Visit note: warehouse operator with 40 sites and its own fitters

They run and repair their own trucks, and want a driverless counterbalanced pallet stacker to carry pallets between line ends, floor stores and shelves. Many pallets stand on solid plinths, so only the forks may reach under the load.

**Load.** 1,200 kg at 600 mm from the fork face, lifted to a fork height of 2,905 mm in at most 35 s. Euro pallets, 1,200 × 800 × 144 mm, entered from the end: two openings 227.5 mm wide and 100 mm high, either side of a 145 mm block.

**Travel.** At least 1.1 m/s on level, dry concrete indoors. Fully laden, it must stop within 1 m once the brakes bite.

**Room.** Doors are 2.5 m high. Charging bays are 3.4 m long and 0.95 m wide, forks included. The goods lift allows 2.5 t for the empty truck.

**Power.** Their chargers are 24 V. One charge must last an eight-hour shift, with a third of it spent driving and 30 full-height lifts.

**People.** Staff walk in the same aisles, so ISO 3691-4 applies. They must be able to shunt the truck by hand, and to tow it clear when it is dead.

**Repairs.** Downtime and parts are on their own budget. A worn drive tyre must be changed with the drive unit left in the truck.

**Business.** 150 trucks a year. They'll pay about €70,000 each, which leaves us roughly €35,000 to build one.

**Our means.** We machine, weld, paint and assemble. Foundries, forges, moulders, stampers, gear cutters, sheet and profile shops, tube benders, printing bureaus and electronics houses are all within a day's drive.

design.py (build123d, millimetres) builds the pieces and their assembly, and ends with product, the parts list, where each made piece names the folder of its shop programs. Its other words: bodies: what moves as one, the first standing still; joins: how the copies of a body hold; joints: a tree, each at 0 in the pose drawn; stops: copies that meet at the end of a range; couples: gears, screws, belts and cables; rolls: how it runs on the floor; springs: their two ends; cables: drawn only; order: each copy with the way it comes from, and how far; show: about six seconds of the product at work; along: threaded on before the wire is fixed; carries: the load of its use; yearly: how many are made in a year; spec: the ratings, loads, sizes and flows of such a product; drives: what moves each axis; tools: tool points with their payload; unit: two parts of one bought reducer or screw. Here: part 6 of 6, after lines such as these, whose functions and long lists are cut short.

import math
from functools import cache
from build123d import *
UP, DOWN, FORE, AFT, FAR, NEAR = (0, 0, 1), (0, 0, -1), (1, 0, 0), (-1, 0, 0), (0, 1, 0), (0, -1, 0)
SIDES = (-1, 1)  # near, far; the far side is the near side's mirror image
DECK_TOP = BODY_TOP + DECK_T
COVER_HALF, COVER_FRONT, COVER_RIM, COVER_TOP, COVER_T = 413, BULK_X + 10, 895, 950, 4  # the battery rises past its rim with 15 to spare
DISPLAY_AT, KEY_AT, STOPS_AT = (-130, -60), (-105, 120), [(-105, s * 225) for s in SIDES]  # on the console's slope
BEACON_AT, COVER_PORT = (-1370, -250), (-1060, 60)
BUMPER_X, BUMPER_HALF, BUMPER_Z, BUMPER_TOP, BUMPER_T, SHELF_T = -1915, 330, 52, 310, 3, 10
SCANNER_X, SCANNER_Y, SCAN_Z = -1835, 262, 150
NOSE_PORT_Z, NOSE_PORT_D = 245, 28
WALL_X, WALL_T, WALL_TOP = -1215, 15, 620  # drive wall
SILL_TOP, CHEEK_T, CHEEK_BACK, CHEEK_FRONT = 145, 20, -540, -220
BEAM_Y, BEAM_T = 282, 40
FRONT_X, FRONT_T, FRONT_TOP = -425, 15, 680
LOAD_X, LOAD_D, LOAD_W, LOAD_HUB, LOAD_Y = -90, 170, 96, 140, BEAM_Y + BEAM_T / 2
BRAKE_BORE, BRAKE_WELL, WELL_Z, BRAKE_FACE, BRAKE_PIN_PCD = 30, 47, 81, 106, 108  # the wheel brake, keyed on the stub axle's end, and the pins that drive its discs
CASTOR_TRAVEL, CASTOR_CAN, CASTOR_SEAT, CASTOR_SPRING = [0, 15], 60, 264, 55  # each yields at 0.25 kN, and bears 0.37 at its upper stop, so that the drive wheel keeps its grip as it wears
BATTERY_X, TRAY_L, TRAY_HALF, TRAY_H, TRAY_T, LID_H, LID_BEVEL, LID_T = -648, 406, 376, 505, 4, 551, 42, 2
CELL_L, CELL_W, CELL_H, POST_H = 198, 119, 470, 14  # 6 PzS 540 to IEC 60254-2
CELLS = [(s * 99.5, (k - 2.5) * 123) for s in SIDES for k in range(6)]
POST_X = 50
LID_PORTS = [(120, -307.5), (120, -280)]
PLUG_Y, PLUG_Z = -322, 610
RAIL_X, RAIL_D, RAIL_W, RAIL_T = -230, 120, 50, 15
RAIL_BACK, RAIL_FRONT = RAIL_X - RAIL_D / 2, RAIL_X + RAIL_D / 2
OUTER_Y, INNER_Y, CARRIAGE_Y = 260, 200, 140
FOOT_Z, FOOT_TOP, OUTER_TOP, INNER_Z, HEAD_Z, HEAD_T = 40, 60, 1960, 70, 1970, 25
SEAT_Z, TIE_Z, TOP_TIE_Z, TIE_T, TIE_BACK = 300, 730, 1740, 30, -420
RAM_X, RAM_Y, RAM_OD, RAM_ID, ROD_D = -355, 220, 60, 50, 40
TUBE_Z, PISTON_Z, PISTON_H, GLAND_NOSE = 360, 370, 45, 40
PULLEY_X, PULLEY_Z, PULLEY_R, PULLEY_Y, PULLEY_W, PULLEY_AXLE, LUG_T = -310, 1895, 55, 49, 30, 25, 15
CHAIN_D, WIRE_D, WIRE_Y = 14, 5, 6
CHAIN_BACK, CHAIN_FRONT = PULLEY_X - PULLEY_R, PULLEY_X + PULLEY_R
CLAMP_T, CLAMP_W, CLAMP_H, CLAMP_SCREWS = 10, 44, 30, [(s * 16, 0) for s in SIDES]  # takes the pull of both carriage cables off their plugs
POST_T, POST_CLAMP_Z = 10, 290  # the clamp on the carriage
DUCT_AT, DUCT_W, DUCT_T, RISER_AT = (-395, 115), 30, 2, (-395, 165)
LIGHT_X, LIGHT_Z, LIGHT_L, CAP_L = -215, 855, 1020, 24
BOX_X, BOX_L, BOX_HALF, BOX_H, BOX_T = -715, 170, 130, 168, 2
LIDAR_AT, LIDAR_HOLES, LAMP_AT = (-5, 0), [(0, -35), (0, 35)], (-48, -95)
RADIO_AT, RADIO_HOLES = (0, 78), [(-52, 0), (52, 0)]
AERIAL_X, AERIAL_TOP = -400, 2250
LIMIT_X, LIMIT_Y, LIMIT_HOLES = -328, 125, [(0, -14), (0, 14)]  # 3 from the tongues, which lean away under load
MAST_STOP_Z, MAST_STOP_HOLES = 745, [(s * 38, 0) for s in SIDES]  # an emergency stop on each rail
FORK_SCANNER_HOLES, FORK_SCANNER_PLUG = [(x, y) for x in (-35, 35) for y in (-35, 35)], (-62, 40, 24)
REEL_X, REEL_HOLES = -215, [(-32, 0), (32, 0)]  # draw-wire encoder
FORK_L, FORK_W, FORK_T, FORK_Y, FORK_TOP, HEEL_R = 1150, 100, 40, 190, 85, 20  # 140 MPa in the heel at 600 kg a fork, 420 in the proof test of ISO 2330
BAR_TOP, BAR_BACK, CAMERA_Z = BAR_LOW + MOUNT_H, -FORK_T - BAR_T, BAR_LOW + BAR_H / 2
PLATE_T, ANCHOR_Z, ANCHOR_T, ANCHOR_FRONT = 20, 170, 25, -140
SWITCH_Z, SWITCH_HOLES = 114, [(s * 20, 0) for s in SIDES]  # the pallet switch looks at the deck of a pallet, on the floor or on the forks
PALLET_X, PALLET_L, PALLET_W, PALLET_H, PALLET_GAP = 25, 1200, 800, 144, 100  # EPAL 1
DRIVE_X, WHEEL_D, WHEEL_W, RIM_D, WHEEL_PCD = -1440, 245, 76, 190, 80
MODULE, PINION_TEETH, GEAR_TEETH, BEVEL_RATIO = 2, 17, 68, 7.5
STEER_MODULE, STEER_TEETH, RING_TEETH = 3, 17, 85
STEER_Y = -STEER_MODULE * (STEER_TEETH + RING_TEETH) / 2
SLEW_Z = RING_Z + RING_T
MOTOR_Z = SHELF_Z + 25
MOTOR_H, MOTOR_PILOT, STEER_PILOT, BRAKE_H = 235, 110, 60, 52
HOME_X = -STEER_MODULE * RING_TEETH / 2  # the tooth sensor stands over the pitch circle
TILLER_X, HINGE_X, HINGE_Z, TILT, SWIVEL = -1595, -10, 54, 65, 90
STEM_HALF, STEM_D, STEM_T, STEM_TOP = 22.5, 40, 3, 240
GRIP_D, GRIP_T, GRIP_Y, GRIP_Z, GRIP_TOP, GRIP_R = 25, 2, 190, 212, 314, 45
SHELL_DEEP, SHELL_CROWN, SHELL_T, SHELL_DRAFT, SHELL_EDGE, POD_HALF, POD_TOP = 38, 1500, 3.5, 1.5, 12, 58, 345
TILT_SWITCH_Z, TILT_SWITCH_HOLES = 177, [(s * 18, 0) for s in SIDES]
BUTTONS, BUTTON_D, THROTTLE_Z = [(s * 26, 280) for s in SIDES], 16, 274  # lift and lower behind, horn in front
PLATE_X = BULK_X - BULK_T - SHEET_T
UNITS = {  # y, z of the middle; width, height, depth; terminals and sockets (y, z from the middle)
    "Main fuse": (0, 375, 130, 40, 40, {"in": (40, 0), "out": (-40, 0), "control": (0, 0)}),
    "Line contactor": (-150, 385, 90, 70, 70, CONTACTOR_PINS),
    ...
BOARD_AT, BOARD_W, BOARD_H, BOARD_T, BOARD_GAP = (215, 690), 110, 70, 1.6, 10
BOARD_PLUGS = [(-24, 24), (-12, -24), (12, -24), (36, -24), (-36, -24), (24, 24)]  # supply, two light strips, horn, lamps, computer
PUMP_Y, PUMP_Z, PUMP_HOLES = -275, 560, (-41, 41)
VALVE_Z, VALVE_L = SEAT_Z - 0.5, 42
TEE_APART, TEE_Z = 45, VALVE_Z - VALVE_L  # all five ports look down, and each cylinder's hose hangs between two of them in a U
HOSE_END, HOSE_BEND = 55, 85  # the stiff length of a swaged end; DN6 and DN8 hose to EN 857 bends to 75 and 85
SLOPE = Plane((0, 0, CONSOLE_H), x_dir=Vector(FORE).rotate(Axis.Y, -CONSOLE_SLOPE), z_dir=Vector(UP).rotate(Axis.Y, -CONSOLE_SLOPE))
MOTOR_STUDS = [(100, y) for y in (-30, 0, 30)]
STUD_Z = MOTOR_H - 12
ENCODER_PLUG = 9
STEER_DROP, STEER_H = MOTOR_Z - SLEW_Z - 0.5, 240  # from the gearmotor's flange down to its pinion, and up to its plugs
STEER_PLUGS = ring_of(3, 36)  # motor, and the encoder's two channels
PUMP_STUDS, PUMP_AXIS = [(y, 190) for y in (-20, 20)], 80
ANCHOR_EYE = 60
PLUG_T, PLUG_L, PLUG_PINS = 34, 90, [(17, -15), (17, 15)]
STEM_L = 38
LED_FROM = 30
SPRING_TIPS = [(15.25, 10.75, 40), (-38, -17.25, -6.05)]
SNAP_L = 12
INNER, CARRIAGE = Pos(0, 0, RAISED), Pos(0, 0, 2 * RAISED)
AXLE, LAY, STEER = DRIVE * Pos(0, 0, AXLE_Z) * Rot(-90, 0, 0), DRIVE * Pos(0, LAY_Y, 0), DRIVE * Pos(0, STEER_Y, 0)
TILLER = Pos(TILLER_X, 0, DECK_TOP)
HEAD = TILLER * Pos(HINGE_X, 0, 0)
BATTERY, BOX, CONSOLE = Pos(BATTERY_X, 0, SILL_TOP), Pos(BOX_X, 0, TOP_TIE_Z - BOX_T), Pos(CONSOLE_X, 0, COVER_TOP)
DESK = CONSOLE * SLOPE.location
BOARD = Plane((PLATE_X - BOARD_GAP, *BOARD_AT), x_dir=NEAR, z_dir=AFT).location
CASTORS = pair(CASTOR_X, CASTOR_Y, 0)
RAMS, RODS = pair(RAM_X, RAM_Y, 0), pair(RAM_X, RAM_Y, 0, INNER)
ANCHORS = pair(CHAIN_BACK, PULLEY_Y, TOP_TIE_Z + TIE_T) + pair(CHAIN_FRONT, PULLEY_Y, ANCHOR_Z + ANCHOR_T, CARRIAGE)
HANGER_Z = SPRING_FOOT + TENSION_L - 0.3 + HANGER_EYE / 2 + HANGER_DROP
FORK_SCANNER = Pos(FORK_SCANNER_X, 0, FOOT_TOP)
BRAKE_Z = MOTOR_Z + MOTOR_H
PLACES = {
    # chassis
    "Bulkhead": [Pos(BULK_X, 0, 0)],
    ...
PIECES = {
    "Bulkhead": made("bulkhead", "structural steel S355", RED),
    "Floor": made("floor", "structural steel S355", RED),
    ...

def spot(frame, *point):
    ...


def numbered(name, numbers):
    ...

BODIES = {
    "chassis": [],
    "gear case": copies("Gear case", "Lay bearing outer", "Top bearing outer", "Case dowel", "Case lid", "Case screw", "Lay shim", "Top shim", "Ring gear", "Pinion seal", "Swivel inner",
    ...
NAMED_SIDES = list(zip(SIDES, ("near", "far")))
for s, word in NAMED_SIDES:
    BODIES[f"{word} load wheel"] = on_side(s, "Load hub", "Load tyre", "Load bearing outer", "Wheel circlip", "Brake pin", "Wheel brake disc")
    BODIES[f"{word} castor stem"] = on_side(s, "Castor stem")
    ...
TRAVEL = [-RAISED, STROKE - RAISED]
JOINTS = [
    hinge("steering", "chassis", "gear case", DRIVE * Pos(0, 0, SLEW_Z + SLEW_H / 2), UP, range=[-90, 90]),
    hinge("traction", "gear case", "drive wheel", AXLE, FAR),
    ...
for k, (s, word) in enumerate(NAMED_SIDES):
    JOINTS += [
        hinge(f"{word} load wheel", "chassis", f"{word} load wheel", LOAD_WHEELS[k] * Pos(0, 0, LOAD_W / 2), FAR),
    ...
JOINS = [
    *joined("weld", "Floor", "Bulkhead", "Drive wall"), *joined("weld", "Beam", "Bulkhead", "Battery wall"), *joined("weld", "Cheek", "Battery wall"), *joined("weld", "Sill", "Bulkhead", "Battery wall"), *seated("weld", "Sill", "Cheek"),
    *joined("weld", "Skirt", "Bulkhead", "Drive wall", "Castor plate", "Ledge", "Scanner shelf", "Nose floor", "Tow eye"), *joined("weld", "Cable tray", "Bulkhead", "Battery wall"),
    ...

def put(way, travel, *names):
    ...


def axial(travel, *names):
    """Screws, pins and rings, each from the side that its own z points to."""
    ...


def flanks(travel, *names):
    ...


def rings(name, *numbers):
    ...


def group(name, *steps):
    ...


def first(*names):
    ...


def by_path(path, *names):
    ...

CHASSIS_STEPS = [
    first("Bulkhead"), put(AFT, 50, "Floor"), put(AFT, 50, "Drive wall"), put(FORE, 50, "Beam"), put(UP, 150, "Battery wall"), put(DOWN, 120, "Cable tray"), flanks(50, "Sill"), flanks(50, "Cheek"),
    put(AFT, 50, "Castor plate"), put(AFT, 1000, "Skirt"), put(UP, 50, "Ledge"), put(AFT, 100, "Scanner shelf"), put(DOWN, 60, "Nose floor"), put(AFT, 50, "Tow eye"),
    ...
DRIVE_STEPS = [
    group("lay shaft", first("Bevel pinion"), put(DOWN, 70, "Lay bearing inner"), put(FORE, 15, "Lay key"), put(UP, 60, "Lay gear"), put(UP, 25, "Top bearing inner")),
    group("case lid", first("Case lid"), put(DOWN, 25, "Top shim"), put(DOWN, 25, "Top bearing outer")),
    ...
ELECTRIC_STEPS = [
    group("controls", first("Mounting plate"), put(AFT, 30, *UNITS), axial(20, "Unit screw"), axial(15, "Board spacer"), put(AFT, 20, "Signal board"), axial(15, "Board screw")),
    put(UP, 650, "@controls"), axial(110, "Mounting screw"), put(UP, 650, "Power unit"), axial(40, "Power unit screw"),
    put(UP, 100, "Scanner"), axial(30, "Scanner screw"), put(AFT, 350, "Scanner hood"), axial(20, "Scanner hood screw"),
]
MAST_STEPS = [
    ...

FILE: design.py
    put(UP, 2200, "@inner mast"), axial(55, "Rod screw"), by_path([[-400, 0, 0], [0, 0, 1100]], "Mast guard"), axial(20, "Guard screw"), put(UP, 40, "Aerial"),
    group("sensor box", first("Sensor box"), axial(5, "Box nut"), axial(50, "Box vent"), put(FAR, 40, "Panel nut-6")), put(DOWN, 200, "@sensor box"), axial(20, "Sensor box screw"), put(UP, 180, "Radio"), axial(15, "Radio screw"),
    group("sensor hood", first("Sensor hood"), put(UP, 30, "Lidar"), axial(20, "Lidar screw"), put(UP, 50, "Signal lamp"), put(DOWN, 40, "Panel nut-5")),
    put(UP, 200, "@sensor hood"), axial(15, "Sensor hood screw"),
]
DOWN_THE_DESK = tuple(round(-c, 4) for c in SLOPE.z_dir)

CLOSING_STEPS = [
    group("tiller foot", first("Tiller foot"), put(DOWN, 30, "Swivel shaft"), flanks(20, "Tiller cheek"), axial(65, "Tilt stop")),
    group("console", first("Console"), by_path([[0, 0, 8], [-40, 0, 0], [0, 0, -30]], "Console nut-1", "Console nut-2"), axial(20, *numbered("Console nut", range(3, 9))),
          axial(50, "Display", "Stop button", "Key switch"), axial(20, "Display screw"), put(DOWN_THE_DESK, 40, *numbered("Panel nut", (1, 2, 3)))),
    group("top cover", first("Top cover"), put(UP, 40, "@console"), axial(10, "Console washer"), axial(20, "Console screw"), put(UP, 50, "Beacon"), put(DOWN, 40, "Panel nut-4")),
    group("stem", first("Tiller stem"), axial(40, "Tilt switch"), axial(40, "Tilt switch screw")),
    group("tiller", first("Tiller shell-1"), put(AFT, 50, "@stem"), put(AFT, 30, "Grip"), put(AFT, 50, "Tiller shell-2"), axial(50, "Shell screw"), axial(20, "Belly switch", "Thumb button"),
          flanks(20, "Throttle", "Throttle wing")),
    group("deck", first("Deck"), put(UP, 50, "Swivel housing"), axial(25, "Housing screw"), put(UP, 20, "Swivel stop"), put(UP, 20, *rings("Tiller bearing", 1)), put(DOWN, 20, *rings("Tiller bearing", 2)),
          put(UP, 80, "@tiller foot"), put(DOWN, 25, "Lock nut"), put(DOWN, 25, "Tiller sensor"), axial(30, "Tiller sensor screw"), put(UP, 20, "Cover spacer"),
          put(UP, 150, "@top cover"), axial(10, "Cover washer"), axial(25, "Cover screw"), put(UP, 60, "Tiller spring"), put(UP, 80, "@tiller"), axial(65, "Hinge pin")),
    put(UP, 100, "@deck"), axial(70, "Deck screw"), axial(15, "Cover plug"), flanks(20, "Side panel"), axial(15, "Panel screw"), put(AFT, 100, "Nose hatch"), axial(15, "Hatch screw"),
    group("battery", first("Battery tray"), put(UP, 600, "Tray wall"), put(UP, 600, "Cell")), group("battery lid", first("Battery lid"), put(FORE, 120, "Lid trim")),
    by_path([[0, 0, 600], [0, -850, 0]], "@battery"), by_path([[0, 0, 300], [0, -850, 0]], "@battery lid"), put(UP, 120, "Battery plug"),
    put(FORE, PALLET_L, "Pallet"), put(FORE, PALLET_L, "Load"),
]


# ---------------------------------------------------------------- chains, hoses and wiring
# Fixed runs are tied to plate, tray and mast every 200 mm; the ties are left out


def lead(d, finish, *corners, bend=0):
    """A cable through these corners, bent at over three diameters or at the radius given; a body's name holds for the corners after it."""
    body, points = "chassis", []
    for c in corners:
        if isinstance(c, str):
            body = c
        else:
            points.append((body, Vector(*c)))
    ways = [(b[1] - a[1]).normalized() for a, b in zip(points, points[1:])]
    through = [(*points[0], ways[0])]
    for (body, p), a, b in zip(points[1:], ways, ways[1:]):
        reach = max(bend, 3.3 * d) * math.tan(math.radians(a.get_angle(b)) / 2)
        through += [(body, p - a * reach, a), (body, p + b * reach, b)] if reach > 0.5 else [(body, p, a)]
    through.append((*points[-1], ways[-1]))
    return {"d": d, "finish": finish, "through": [[body, [round(c, 2) for c in p], [round(c, 4) for c in w]] for body, p, w in through]}


def over_pulley(y):
    """The half turn over a pulley of the inner mast, from the rear strand to the front one."""
    turns = [math.radians(a) for a in range(0, 181, 45)]
    return [["inner mast", spot(INNER, PULLEY_X - PULLEY_R * math.cos(a), y, PULLEY_Z + PULLEY_R * math.sin(a)), [round(math.sin(a), 4), 0, round(math.cos(a), 4)]] for a in turns]


def reeved(y, rear, front):
    return {**rear, "through": rear["through"] + over_pulley(y) + front["through"]}


def pin(name, k):
    if name == "Signal board":
        return spot(BOARD, *BOARD_PLUGS[k], BOARD_T + 9.2)
    y, z, w, h, deep, pins = UNITS[name]
    return (PLATE_X - deep - 10, y + pins[k][0], z + pins[k][1])


def off(name, k, layer):
    """From a terminal straight out to a wiring layer, which lies so far behind the mounting plate."""
    end = pin(name, k)
    return [end, (PLATE_X - layer, end[1], end[2])]


def patch(d, finish, a, b, layer):
    return lead(d, finish, *off(*a, layer), *off(*b, layer)[::-1])


def under_battery(start, layer, y, z, riser=90):
    """From a terminal down the counterweight's notch and forward through the tunnel."""
    return [*off(*start, layer), (PLATE_X - layer, y, 345), (PLATE_X - riser, y, 300), (PLATE_X - riser, y, z)]


def over_wall(start, layer, y, z):
    return [*off(*start, layer), (PLATE_X - layer, y, z)]


PLUS, MINUS, PHASE, SIGNAL, DATA, HOSE, CHAIN = "#c01818 rubber", "black rubber", "#e07b1a rubber", "#55595c rubber", "#2f7d4a rubber", "black rubber", "blackened steel"
POWER_D, POST_TOP = 9, TRAY_T + CELL_H + POST_H
PUMP = Pos(WALL_X, PUMP_Y, PUMP_Z)
PLUG_X = FRONT_X + PLUG_PINS[0][0]
LOOP_Z, HOSE_LOW = SILL_TOP + LID_H + 48, TEE_Z - HOSE_END - HOSE_BEND
SAFETY, TRACTION, STEERING, PUMPING = "Safety controller", "Traction controller", "Steering controller", "Pump controller"


def post(cell, outer, z=0):
    x, y = CELLS[cell]
    return spot(BATTERY, x + math.copysign(POST_X, x if outer else -x), y, POST_TOP + z)


def link(a, b, outer):
    return lead(POWER_D, MINUS, post(a, outer), post(a, outer, 31), post(b, outer, 31), post(b, outer))


def to_plug(cell, port, y):
    """From an end cell under the lid to its gate, and over the battery wall."""
    under = spot(BATTERY, *port, POST_TOP + 31)
    return lead(POWER_D, MINUS, post(cell, False), post(cell, False, 31), under, (*under[:2], LOOP_Z), (PLUG_X, y, LOOP_Z), (PLUG_X, y, PLUG_Z + PLUG_L))


def from_socket(y, x, z, riser, lane):
    return [(PLATE_X - riser, lane, 305), (PLATE_X - riser, lane, 122), (x, lane, 122), (x, -200, z), (x, y, z), (PLUG_X, y, 440), (PLUG_X, y, PLUG_Z - PLUG_L)]


def up_the_mast(s, aside, lane, z, top):
    """Out of the tunnel, and up through the bushes beside a cylinder."""
    x, y = RISER_AT[0], s * (RISER_AT[1] + aside)
    return [(-385, s * lane, z), (-385, y, z), (x, y, z + 60), (x, y, top)]


def light_lead(s, k):
    x, y, z = LIGHT_X - 11.5, s * (OUTER_Y + 9), 805
    return lead(5, SIGNAL, *under_battery(("Signal board", k), 112, s * 32, 75, 62), *up_the_mast(s, 0, 32, 75, z), (RISER_AT[0], y, z), (x, y, z), (x, y, LIGHT_Z + LED_FROM))


def limit_lead(s):
    y = s * LIMIT_Y
    return lead(4, SIGNAL, *under_battery((SAFETY, "limit switches"), 134, s * 18, 112, 75), *up_the_mast(s, -5, 18, 112, 1640), (LIMIT_X, y, 1680), (LIMIT_X, y, TOP_TIE_Z - 22))


def mast_stop_lead(s):
    y, z = s * (OUTER_Y + 25), 785
    return lead(4, SIGNAL, *under_battery((SAFETY, "mast stops"), 128, s * 26, 106, 82), *up_the_mast(s, 5, 26, 106, z), (RISER_AT[0], y, z), (RAIL_BACK - 20, y, z), (RAIL_BACK, y, MAST_STOP_Z + 20), (RAIL_X - 28, y, MAST_STOP_Z + 20))


def wheel_brake_lead(s):
    """Along the mast foot's edge, below the carriage's reach, through the stub axle, and under the wheel's cap to the magnet."""
    z, low, front, port, end = LOAD_D / 2, (FOOT_Z + FOOT_TOP) / 2, RAIL_FRONT + 18, LOAD_Y - BEAM_T - 35, LOAD_Y + BRAKE_FACE - 6
    return lead(3, SIGNAL, *under_battery((SAFETY, "wheel brakes"), 122, s * 80, 68, 100), (front, s * 80, 68), (front, s * 105, low), (front, s * (port - 40), low), (LOAD_X, s * port, z), (LOAD_X, s * end, z), (LOAD_X, s * end, z + BRAKE_WELL / 2))


def carriage_lead(start, s, *corners):
    """Up through the crossmembers, round the slack loop, through the sprung clamp, over the pulley, and through the carriage's clamp."""
    x, y, port, lane, foot = DUCT_AT[0] + 3 * s, s * WIRE_Y, -DUCT_AT[1], -53 - 3 * s, HANGER_Z - CLAMP_H / 2
    loop = [(x, port, 930), (x, port / 2 - 5, 930), (x, port / 2 - 5, 830), (x, y, 830), (x, y, foot - 50), (CHAIN_BACK, y, foot - 12)]
    rear = lead(WIRE_D, DATA, *under_battery(start, 138, lane, 122), (x, lane, 122), (x, lane, 160), (x, port, 230), *loop, (CHAIN_BACK, y, TOP_TIE_Z + TIE_T))
    front = [spot(CARRIAGE, *p) for p in ((CHAIN_FRONT, y, POST_CLAMP_Z + CLAMP_H), (CHAIN_FRONT, y, CAMERA_Z), *corners)]
    return reeved(y, rear, lead(WIRE_D, DATA, "carriage", *front))


BUTTON_END = SHELL_DEEP - SNAP_L


def tiller_lead(d, start, layer, y, z, *corners):
    """Under the deck, up the swivel shaft, past the hinge and through the stem."""
    return lead(d, SIGNAL, *over_wall(start, layer, y, z), (TILLER_X, y, z), spot(TILLER, 0, y, -60), "tiller foot", spot(TILLER, 0, y, 25), spot(TILLER, 4.3, y, HINGE_Z),
                "tiller", *[spot(HEAD, *p) for p in ((6, y, 110), (0, y, 150), (0, y, 235), *corners)])


def pod_leads(apart, *points):
    """A wire and its return, from the button where the tiller's cable ends to another switch of the head."""
    y, z = BUTTONS[1]
    way = [Vector(p) for p in ((-BUTTON_END, y, z + 5), (8 - BUTTON_END, y, z + 5), *points)]
    return [lead(1.5, finish, "tiller", *[spot(HEAD, *(p + Vector(apart) * s)) for p in way]) for s, finish in zip(SIDES, (SIGNAL, MINUS))]


def scanner_lead(s, k):
    y, z, low = 210 + s * 8, 435, BUMPER_Z + SHELF_T + 35
    return lead(6, DATA, *off(SAFETY, k, 150), (PLATE_X - 150, y, z), (-1570, y, z), (-1670, s * 5, 400), (-1700, s * 5, NOSE_PORT_Z - 10), (SCANNER_X, s * 5, NOSE_PORT_Z + 11), (SCANNER_X, s * 5, low),
                (SCANNER_X, s * (SCANNER_Y - 66), low))


def desk_lead(start, layer, dy, at, side, depth):
    """Up through the cover's port, and under the console's slope to the near (-1) or far side of a unit's body."""
    x, y, z = COVER_PORT[0], COVER_PORT[1] + dy, COVER_TOP + 20
    return lead(4, SIGNAL, *off(*start, layer), (PLATE_X - layer, y, 860), (x, y, 890), (x, y, z), spot(DESK, at[0], at[1] + 25 * side, -depth), spot(DESK, *at, -depth))


# Rails: the battery gives 24 V, 540 Ah, through the 160 A plug and the 160 A main fuse; it lifts only at standstill.
#   Power rail, behind the line and the safety contactor, 25 mm2: traction controller, 80 A running and 150 A peak (motor U V W, brake, the encoder's first channel, both throttles),
#   pump controller 125 A (pump motor, lowering valve); behind the 40 A fuse, 4 mm2: steering controller (gearmotor, its encoder's first channel).
#   Key rail, 10 A fuse and key switch, ahead of the contactors: the three controllers' logic, from which each precharges its link before the contactors close; the converter's enable.
#   Control rail, from the isolated converter behind its own 20 A fuse, 24 V 12 A: safety controller, computer, network switch, signal board, lidar. It gives 230 W, and draws 12.3 A at 21 V.
# Safety controller: inputs from four stop buttons, three scanners, the wheel encoder's second channel (speed and direction), the steering encoder's second channel and the tooth sensor (angle),
#   both limit switches (mast low, end of lift), the pallet switch, the key's mode and the tiller's switches; outputs to both contactor coils, to each wheel brake (1.25 A) and to the controllers' safe stop inputs.
#   It switches the scanners' fields with speed and angle, and allows 0.3 m/s at most (ISO 3691-4) with the mast up, in manual mode, in tight turns and while a pallet hides the fork scanner.
#   A scanner's trip ramps the drive down under steering, and then takes its torque off, with the contactors closed.
#   A stop button or an overspeed opens the contactors, which drops all three brakes and shuts the lowering valve. Without power, release screws open the brakes for towing.
#   No scanner sees close along the flanks: horn and lights warn for 2 s before each start, and the truck creeps off.
# Computer: CAN to the three controllers, the height encoder and the tiller's angle sensor; a lead to the display; Ethernet, with their power, to camera and radio, and on from the radio to the lidar.
# Signal board: switches both light strips, the beacon with the signal lamp, and the horn, 1.7 A in all.
CABLES = [
    *[reeved(s * PULLEY_Y, {"d": CHAIN_D, "finish": CHAIN, "through": [["chassis", spot(ANCHORS[k], 0, 0, ANCHOR_EYE), UP]]}, {"through": [["carriage", spot(ANCHORS[k + 2], 0, 0, ANCHOR_EYE), DOWN]]})
      for k, s in enumerate(SIDES)],
    lead(13, HOSE, spot(PUMP, PUMP_AXIS, 85, 0), (WALL_X + PUMP_AXIS, 0, PUMP_Z), (WALL_X + PUMP_AXIS, 0, 425), (PLATE_X - 90, 0, 325), (PLATE_X - 90, 0, 92), (RAM_X, 0, 92), (RAM_X, 0, TEE_Z), bend=HOSE_BEND),
    *[lead(11, HOSE, *[(RAM_X, s * y, z) for y, z in ((TEE_APART, TEE_Z), (TEE_APART, HOSE_LOW), (RAM_Y, HOSE_LOW), (RAM_Y, TEE_Z))], bend=HOSE_BEND) for s in SIDES],
    # power rail
    *[link(row + k, row + k + 1, k % 2 == 0) for row in (0, 6) for k in range(5)], link(5, 11, False),
    to_plug(6, LID_PORTS[0], PLUG_Y - 15), to_plug(0, LID_PORTS[1], PLUG_Y + 15),
    lead(POWER_D, PLUS, *off("Main fuse", "in", 87), *from_socket(PLUG_Y - 15, -378, 170, 67, -74)),
    lead(POWER_D, MINUS, *off(TRACTION, "B-", 122), *from_socket(PLUG_Y + 15, -368, 182, 92, -86)),
    patch(POWER_D, PLUS, ("Main fuse", "out"), ("Line contactor", "in"), 112),
    patch(POWER_D, PLUS, ("Line contactor", "out"), ("Safety contactor", "in"), 112),
    patch(POWER_D, PLUS, ("Safety contactor", "out"), (PUMPING, "B+"), 112),
    patch(POWER_D, PLUS, (PUMPING, "B+"), (TRACTION, "B+"), 136),
    patch(POWER_D, MINUS, (PUMPING, "B-"), (TRACTION, "B-"), 112),
    patch(5, PLUS, (TRACTION, "B+"), ("Steering fuse", "in"), 152), patch(5, PLUS, ("Steering fuse", "out"), (STEERING, "supply"), 112), patch(5, MINUS, (TRACTION, "B-"), (STEERING, "supply"), 170),
    *[lead(POWER_D, PHASE, *over_wall((TRACTION, phase), 132, y, 680), (DRIVE_X + x, y, 680), (DRIVE_X + x, y, MOTOR_Z + STUD_Z)) for phase, (x, y) in zip("UVW", MOTOR_STUDS)],
    *[lead(POWER_D, PHASE, *over_wall((PUMPING, pole), 122, PUMP_Y + y, PUMP_Z + z), spot(PUMP, 150, y, z)) for pole, (y, z) in zip(("M+", "M-"), PUMP_STUDS)],
    lead(5, SIGNAL, *over_wall((PUMPING, "valve"), 100, PUMP_Y - 25, PUMP_Z), spot(PUMP, 185, -25, 0)),
    lead(5, SIGNAL, *over_wall((TRACTION, "brake"), 107, 105, BRAKE_Z + 32), (DRIVE_X, 105, BRAKE_Z + 32), (DRIVE_X, 74, BRAKE_Z + 32)),
    *[lead(6, DATA, *over_wall(start, layer, s * ENCODER_PLUG, BRAKE_Z + BRAKE_H + 20), (DRIVE_X + 40, s * ENCODER_PLUG, BRAKE_Z + BRAKE_H + 20))
      for s, start, layer in ((1, (TRACTION, "encoder"), 114), (-1, (SAFETY, "wheel encoder"), 120))],
    *[lead(7, finish, *over_wall(start, layer, STEER_Y + y, z), spot(STEER, x, y, z), spot(STEER, x, y, MOTOR_Z + STEER_H))
      for (x, y), (start, finish, layer, z) in zip(STEER_PLUGS, (((STEERING, "motor"), PHASE, 162, 680), ((STEERING, "encoder"), DATA, 172, 695), ((SAFETY, "steering angle"), DATA, 160, 710)))],
    lead(4, SIGNAL, *over_wall((SAFETY, "steering angle"), 144, 130, 650), (DRIVE_X + HOME_X, 130, 650), (DRIVE_X + HOME_X, 0, 560), (DRIVE_X + HOME_X, 0, SLEW_Z + 74)),
    # key rail
    desk_lead(("Main fuse", "control"), 156, -10, (KEY_AT[0], KEY_AT[1] - 10), -1, 32), desk_lead((TRACTION, "logic"), 148, 0, (KEY_AT[0], KEY_AT[1] - 10), -1, 26),
    patch(4, PLUS, (TRACTION, "logic"), (PUMPING, "logic"), 96), patch(4, PLUS, (TRACTION, "logic"), (STEERING, "logic"), 122), patch(4, PLUS, (STEERING, "logic"), ("Converter", "enable"), 96),
    # control rail
    patch(5, PLUS, ("Main fuse", "out"), ("Converter fuse", "in"), 100), patch(5, PLUS, ("Converter fuse", "out"), ("Converter", "in"), 80), patch(5, MINUS, (TRACTION, "B-"), ("Converter", "in"), 137),
    *[patch(5, SIGNAL, ("Converter", "out"), end, layer) for end, layer in ((("Signal board", 0), 97), (("Computer", "supply"), 104), (("Network switch", "supply"), 90), ((SAFETY, "supply"), 177))],
    patch(5, DATA, ("Computer", "CAN"), (PUMPING, "CAN"), 97), patch(5, DATA, (PUMPING, "CAN"), (TRACTION, "CAN"), 102), patch(5, DATA, (TRACTION, "CAN"), (STEERING, "CAN"), 100),
    patch(5, DATA, ("Computer", "network"), ("Network switch", "computer"), 97), patch(5, DATA, ("Computer", "safety"), (SAFETY, "computer"), 104),
    patch(4, SIGNAL, ("Computer", "signals"), ("Signal board", 5), 94), patch(4, SIGNAL, ("Signal board", 3), ("Horn", "in"), 84),
    light_lead(-1, 2), light_lead(1, 1),
    lead(9, DATA, *under_battery(("Network switch", "mast head"), 122, 70, 100), (-372, 70, 100), (-372, DUCT_AT[1], 170), (*DUCT_AT, 270), (*DUCT_AT, 1806), (-480, 22, 1785), (-680, 22, 1785),
         spot(BOX, 25, 22, 110), spot(BOX, 25, RADIO_AT[1] + 10, 120), spot(BOX, 25, RADIO_AT[1], BOX_T + 40)),
    lead(5, DATA, spot(BOX, -25, RADIO_AT[1], BOX_T + 40), spot(BOX, -25, RADIO_AT[1], 100), spot(BOX, LIDAR_AT[0], 4, 100), spot(BOX, LIDAR_AT[0], 4, BOX_H - 12)),
    lead(5, SIGNAL, *under_battery(("Converter", "out"), 112, 59, 108), (-377, 59, 108), (-377, DUCT_AT[1] - 7.5, 185), (DUCT_AT[0], DUCT_AT[1] - 7.5, 270), (DUCT_AT[0], DUCT_AT[1] - 7.5, 1794), (-470, 11, 1785), (-690, 11, 1785),
         spot(BOX, 12, -4, 110), spot(BOX, LIDAR_AT[0], -4, 130), spot(BOX, LIDAR_AT[0], -4, BOX_H - 12)),
    lead(4, SIGNAL, *under_battery(("Signal board", 4), 130, 84, 100), (-372, 84, 100), (-372, DUCT_AT[1] + 8, 150), (DUCT_AT[0], DUCT_AT[1] + 8, 270), (DUCT_AT[0], DUCT_AT[1] + 8, 1822), (-480, -22, 1785), (-680, -22, 1785),
         spot(BOX, *LAMP_AT, 75), spot(BOX, *LAMP_AT, BOX_H - STEM_L)),
    lead(4, MINUS, (AERIAL_X - 13, 0, 1788), spot(BOX, 0, 0, 50), spot(BOX, 0, 0, 80), spot(BOX, 0, RADIO_AT[1], 80), spot(BOX, 0, RADIO_AT[1], BOX_T + 40)),
    carriage_lead(("Network switch", "camera"), -1, (-FORK_T - 15, -3, CAMERA_Z)),
    lead(1, "steel", (REEL_X, 0, FOOT_TOP + 76), "carriage", spot(CARRIAGE, REEL_X, 0, ANCHOR_Z)),
    lead(5, DATA, *under_battery(("Computer", "height"), 144, 14, 78), (REEL_X - 25, 14, 78)),
    lead(4, SIGNAL, *over_wall(("Computer", "tiller"), 122, 0, DECK_TOP - 47), spot(TILLER, 45, 0, -47)),
    desk_lead(("Computer", "display"), 112, -20, (DISPLAY_AT[0] + 35, DISPLAY_AT[1] + 82), 1, 14),
    lead(4, SIGNAL, *over_wall(("Signal board", 4), 167, BEACON_AT[1], 860), (*BEACON_AT, 860), (*BEACON_AT, COVER_TOP - STEM_L)),
    # safety circuit
    *[patch(4, SIGNAL, (SAFETY, "contactors"), (name, "coil"), layer) for name, layer in (("Line contactor", 126), ("Safety contactor", 128))],
    *[patch(4, SIGNAL, (SAFETY, "safe stop"), (name, "safe stop"), layer) for name, layer in ((PUMPING, 103), (TRACTION, 108), (STEERING, 116))],
    scanner_lead(-1, "near scanner"), scanner_lead(1, "far scanner"),
    lead(6, DATA, *under_battery((SAFETY, "fork scanner"), 116, *spot(FORK_SCANNER, *FORK_SCANNER_PLUG)[1:]), spot(FORK_SCANNER, *FORK_SCANNER_PLUG)),
    *[wire for s in SIDES for wire in (limit_lead(s), mast_stop_lead(s), wheel_brake_lead(s))],
    carriage_lead((SAFETY, "pallet switch"), 1, (ANCHOR_FRONT + 20, 20, CAMERA_Z), (ANCHOR_FRONT + 20, 90, 200), (BAR_BACK - 10, 90, SWITCH_Z + 30), (BAR_BACK + 12, 90, SWITCH_Z), (BAR_BACK + 12, CARRIAGE_Y - 18, SWITCH_Z)),
    desk_lead((SAFETY, "key"), 130, 10, (KEY_AT[0], KEY_AT[1] - 10), -1, 20),
    *[desk_lead((SAFETY, "console stops"), 122, s * 26, (x, y - s * 10), -s, 34) for s, (x, y) in zip(SIDES, STOPS_AT)],
    # tiller
    tiller_lead(6, (SAFETY, "tiller"), 110, 2.5, 830, (0, *BUTTONS[1]), (-BUTTON_END, *BUTTONS[1])),
    *[wire for s in SIDES for y, z in BUTTONS if s > 0 or y < 0 for wire in pod_leads(FAR, (s * (BUTTON_END - 8), y, z - 5), (s * BUTTON_END, y, z - 5))],
    *pod_leads(FAR, (-8, -8, 255), (-8, -8, TILT_SWITCH_Z), (STEM_D / 2 - STEM_T - 10, -6, TILT_SWITCH_Z)),
    *pod_leads(FAR, (-22, 0, GRIP_TOP), (-12, 0, POD_TOP - SNAP_L - 6), (-12, 0, POD_TOP - SNAP_L)),
    tiller_lead(4, (TRACTION, "throttle"), 126, -3, 800, (0, -12, THROTTLE_Z - 3), (0, SNAP_L - POD_HALF, THROTTLE_Z - 3)),  # six cores: supply, ground and signal of each throttle
    lead(3, SIGNAL, "tiller", *[spot(HEAD, x, s * y, THROTTLE_Z + 2) for x, y, s in ((0, POD_HALF - SNAP_L, -1), (8, 20, -1), (8, 20, 1), (0, POD_HALF - SNAP_L, 1))]),  # three of them go on to the far one
]

product = {
    "name": "Driverless counterbalanced pallet stacker",
    "yearly": 150,
    "pieces": PIECES,
    "bodies": BODIES,
    "joins": JOINS,
    "joints": JOINTS,
    "stops": [
        {"joint": "lift", "at": TRAVEL[0], "between": ["Piston-1", "Cylinder foot-1"]},
        {"joint": "lift", "at": TRAVEL[1], "between": ["Piston-1", "Gland-1"]},
        {"joint": "tiller swivel", "at": SWIVEL, "between": ["Tiller cheek-1", "Swivel stop-1"]},
        {"joint": "tiller swivel", "at": -SWIVEL, "between": ["Tiller cheek-2", "Swivel stop-2"]},
        {"joint": "tiller tilt", "at": 0, "between": ["Tiller stem-1", "Tilt stop-1"]},
        {"joint": "tiller tilt", "at": TILT, "between": ["Tiller stem-1", "Tilt stop-2"]},
        *[{"joint": f"{word} castor stem", "at": end, "between": [f"Castor stem-{k + 1}", f"Castor top-{k + 1}"]} for k, (s, word) in enumerate(NAMED_SIDES) for end in CASTOR_TRAVEL],
    ],
    "couples": [
        {"follows": "lay shaft", "drive": "traction", "ratio": -BEVEL_RATIO, "between": ["Bevel pinion-1", "Crown wheel-1"], "unit": True},
        {"follows": "rotor", "drive": "lay shaft", "ratio": -GEAR_TEETH / PINION_TEETH, "between": ["Motor pinion-1", "Lay gear-1"]},
        {"follows": "steering shaft", "drive": "steering", "ratio": -RING_TEETH / STEER_TEETH, "between": ["Steering pinion-1", "Ring gear-1"]},
        {"follows": "carriage", "drive": "lift", "ratio": 1, "cable": True},
    ],
    "springs": [
        {"copy": "Tiller spring-1", "from": ["tiller foot", spot(PLACES["Tiller spring"][0], *SPRING_TIPS[1])], "to": ["tiller", spot(PLACES["Tiller spring"][0], *SPRING_TIPS[0])]},
        *[{"copy": f"Castor spring-{k + 1}", "from": ["chassis", spot(CASTORS[k], 0, 0, CASTOR_SEAT + CASTOR_SPRING)], "to": [f"{word} castor stem", spot(CASTORS[k], 0, 0, CASTOR_SEAT)]} for k, (s, word) in enumerate(NAMED_SIDES)],
    ],
    "drives": [
        {"joint": "traction", "by": ["Traction stator-1", "Traction rotor-1"], "rated": 135, "peak": 380, "speed": 600, "brake": True, "with": "steering"},  # 4.8 N m x 30 x 0.94; 1.28 m/s
        {"joint": "steering", "by": ["Steering motor-1", "Steering output-1"], "rated": 180, "peak": 360, "speed": 72},  # 38 N m x 5 x 0.95
        {"joint": "lift", "by": ["Cylinder tube-1", "Cylinder rod-1"], "rated": 30000, "peak": 35000, "speed": 50, "brake": True},
    ],
    "tools": [{"on": "Fork arm-1", "at": spot(CARRIAGE, 600, 0, FORK_TOP), "payload_kg": 1200}],
    "carries": [{"on": ["Fork arm-1", "Fork arm-2"], "newtons": 11800}],
    "rolls": {"along": FORE, "driven_by": "traction",
              "wheels": [["traction", "Drive tyre-1"]] + [[f"{word} {wheel}", f"{piece}-{k + 1}"] for k, (s, word) in enumerate(NAMED_SIDES) for wheel, piece in (("load wheel", "Load tyre"), ("castor wheel", "Castor wheel"))]},
    "cables": CABLES,
    "order": [step for steps in CHASSIS_STEPS + DRIVE_STEPS + ELECTRIC_STEPS + MAST_STEPS + CLOSING_STEPS for step in steps],
    "show": [
        {"light": True, "move": {"traction": 420}, "seconds": 1.5},
        {"move": {"lift": 900}, "seconds": 2},
        {"move": {"lift": 0}, "seconds": 1.5},
        {"move": {"steering": 70, "tiller swivel": 70, "tiller tilt": 45}, "seconds": 1},
        {"move": {"steering": 0, "tiller swivel": 0, "tiller tilt": 0}, "seconds": 0.8},
        {"move": {"traction": 0}, "seconds": 1.5},
    ],
    "spec": {"grams": 2000000, "volts": 24,
             "flows": [{"of": "oil", "bar": 155, "in": spot(valve, 0, 0, 5 - VALVE_L), "out": spot(ram, 0, 0, PISTON_Z + 20), "bore": 8} for valve, ram in zip(PLACES["Burst valve"], RAMS)]},
}
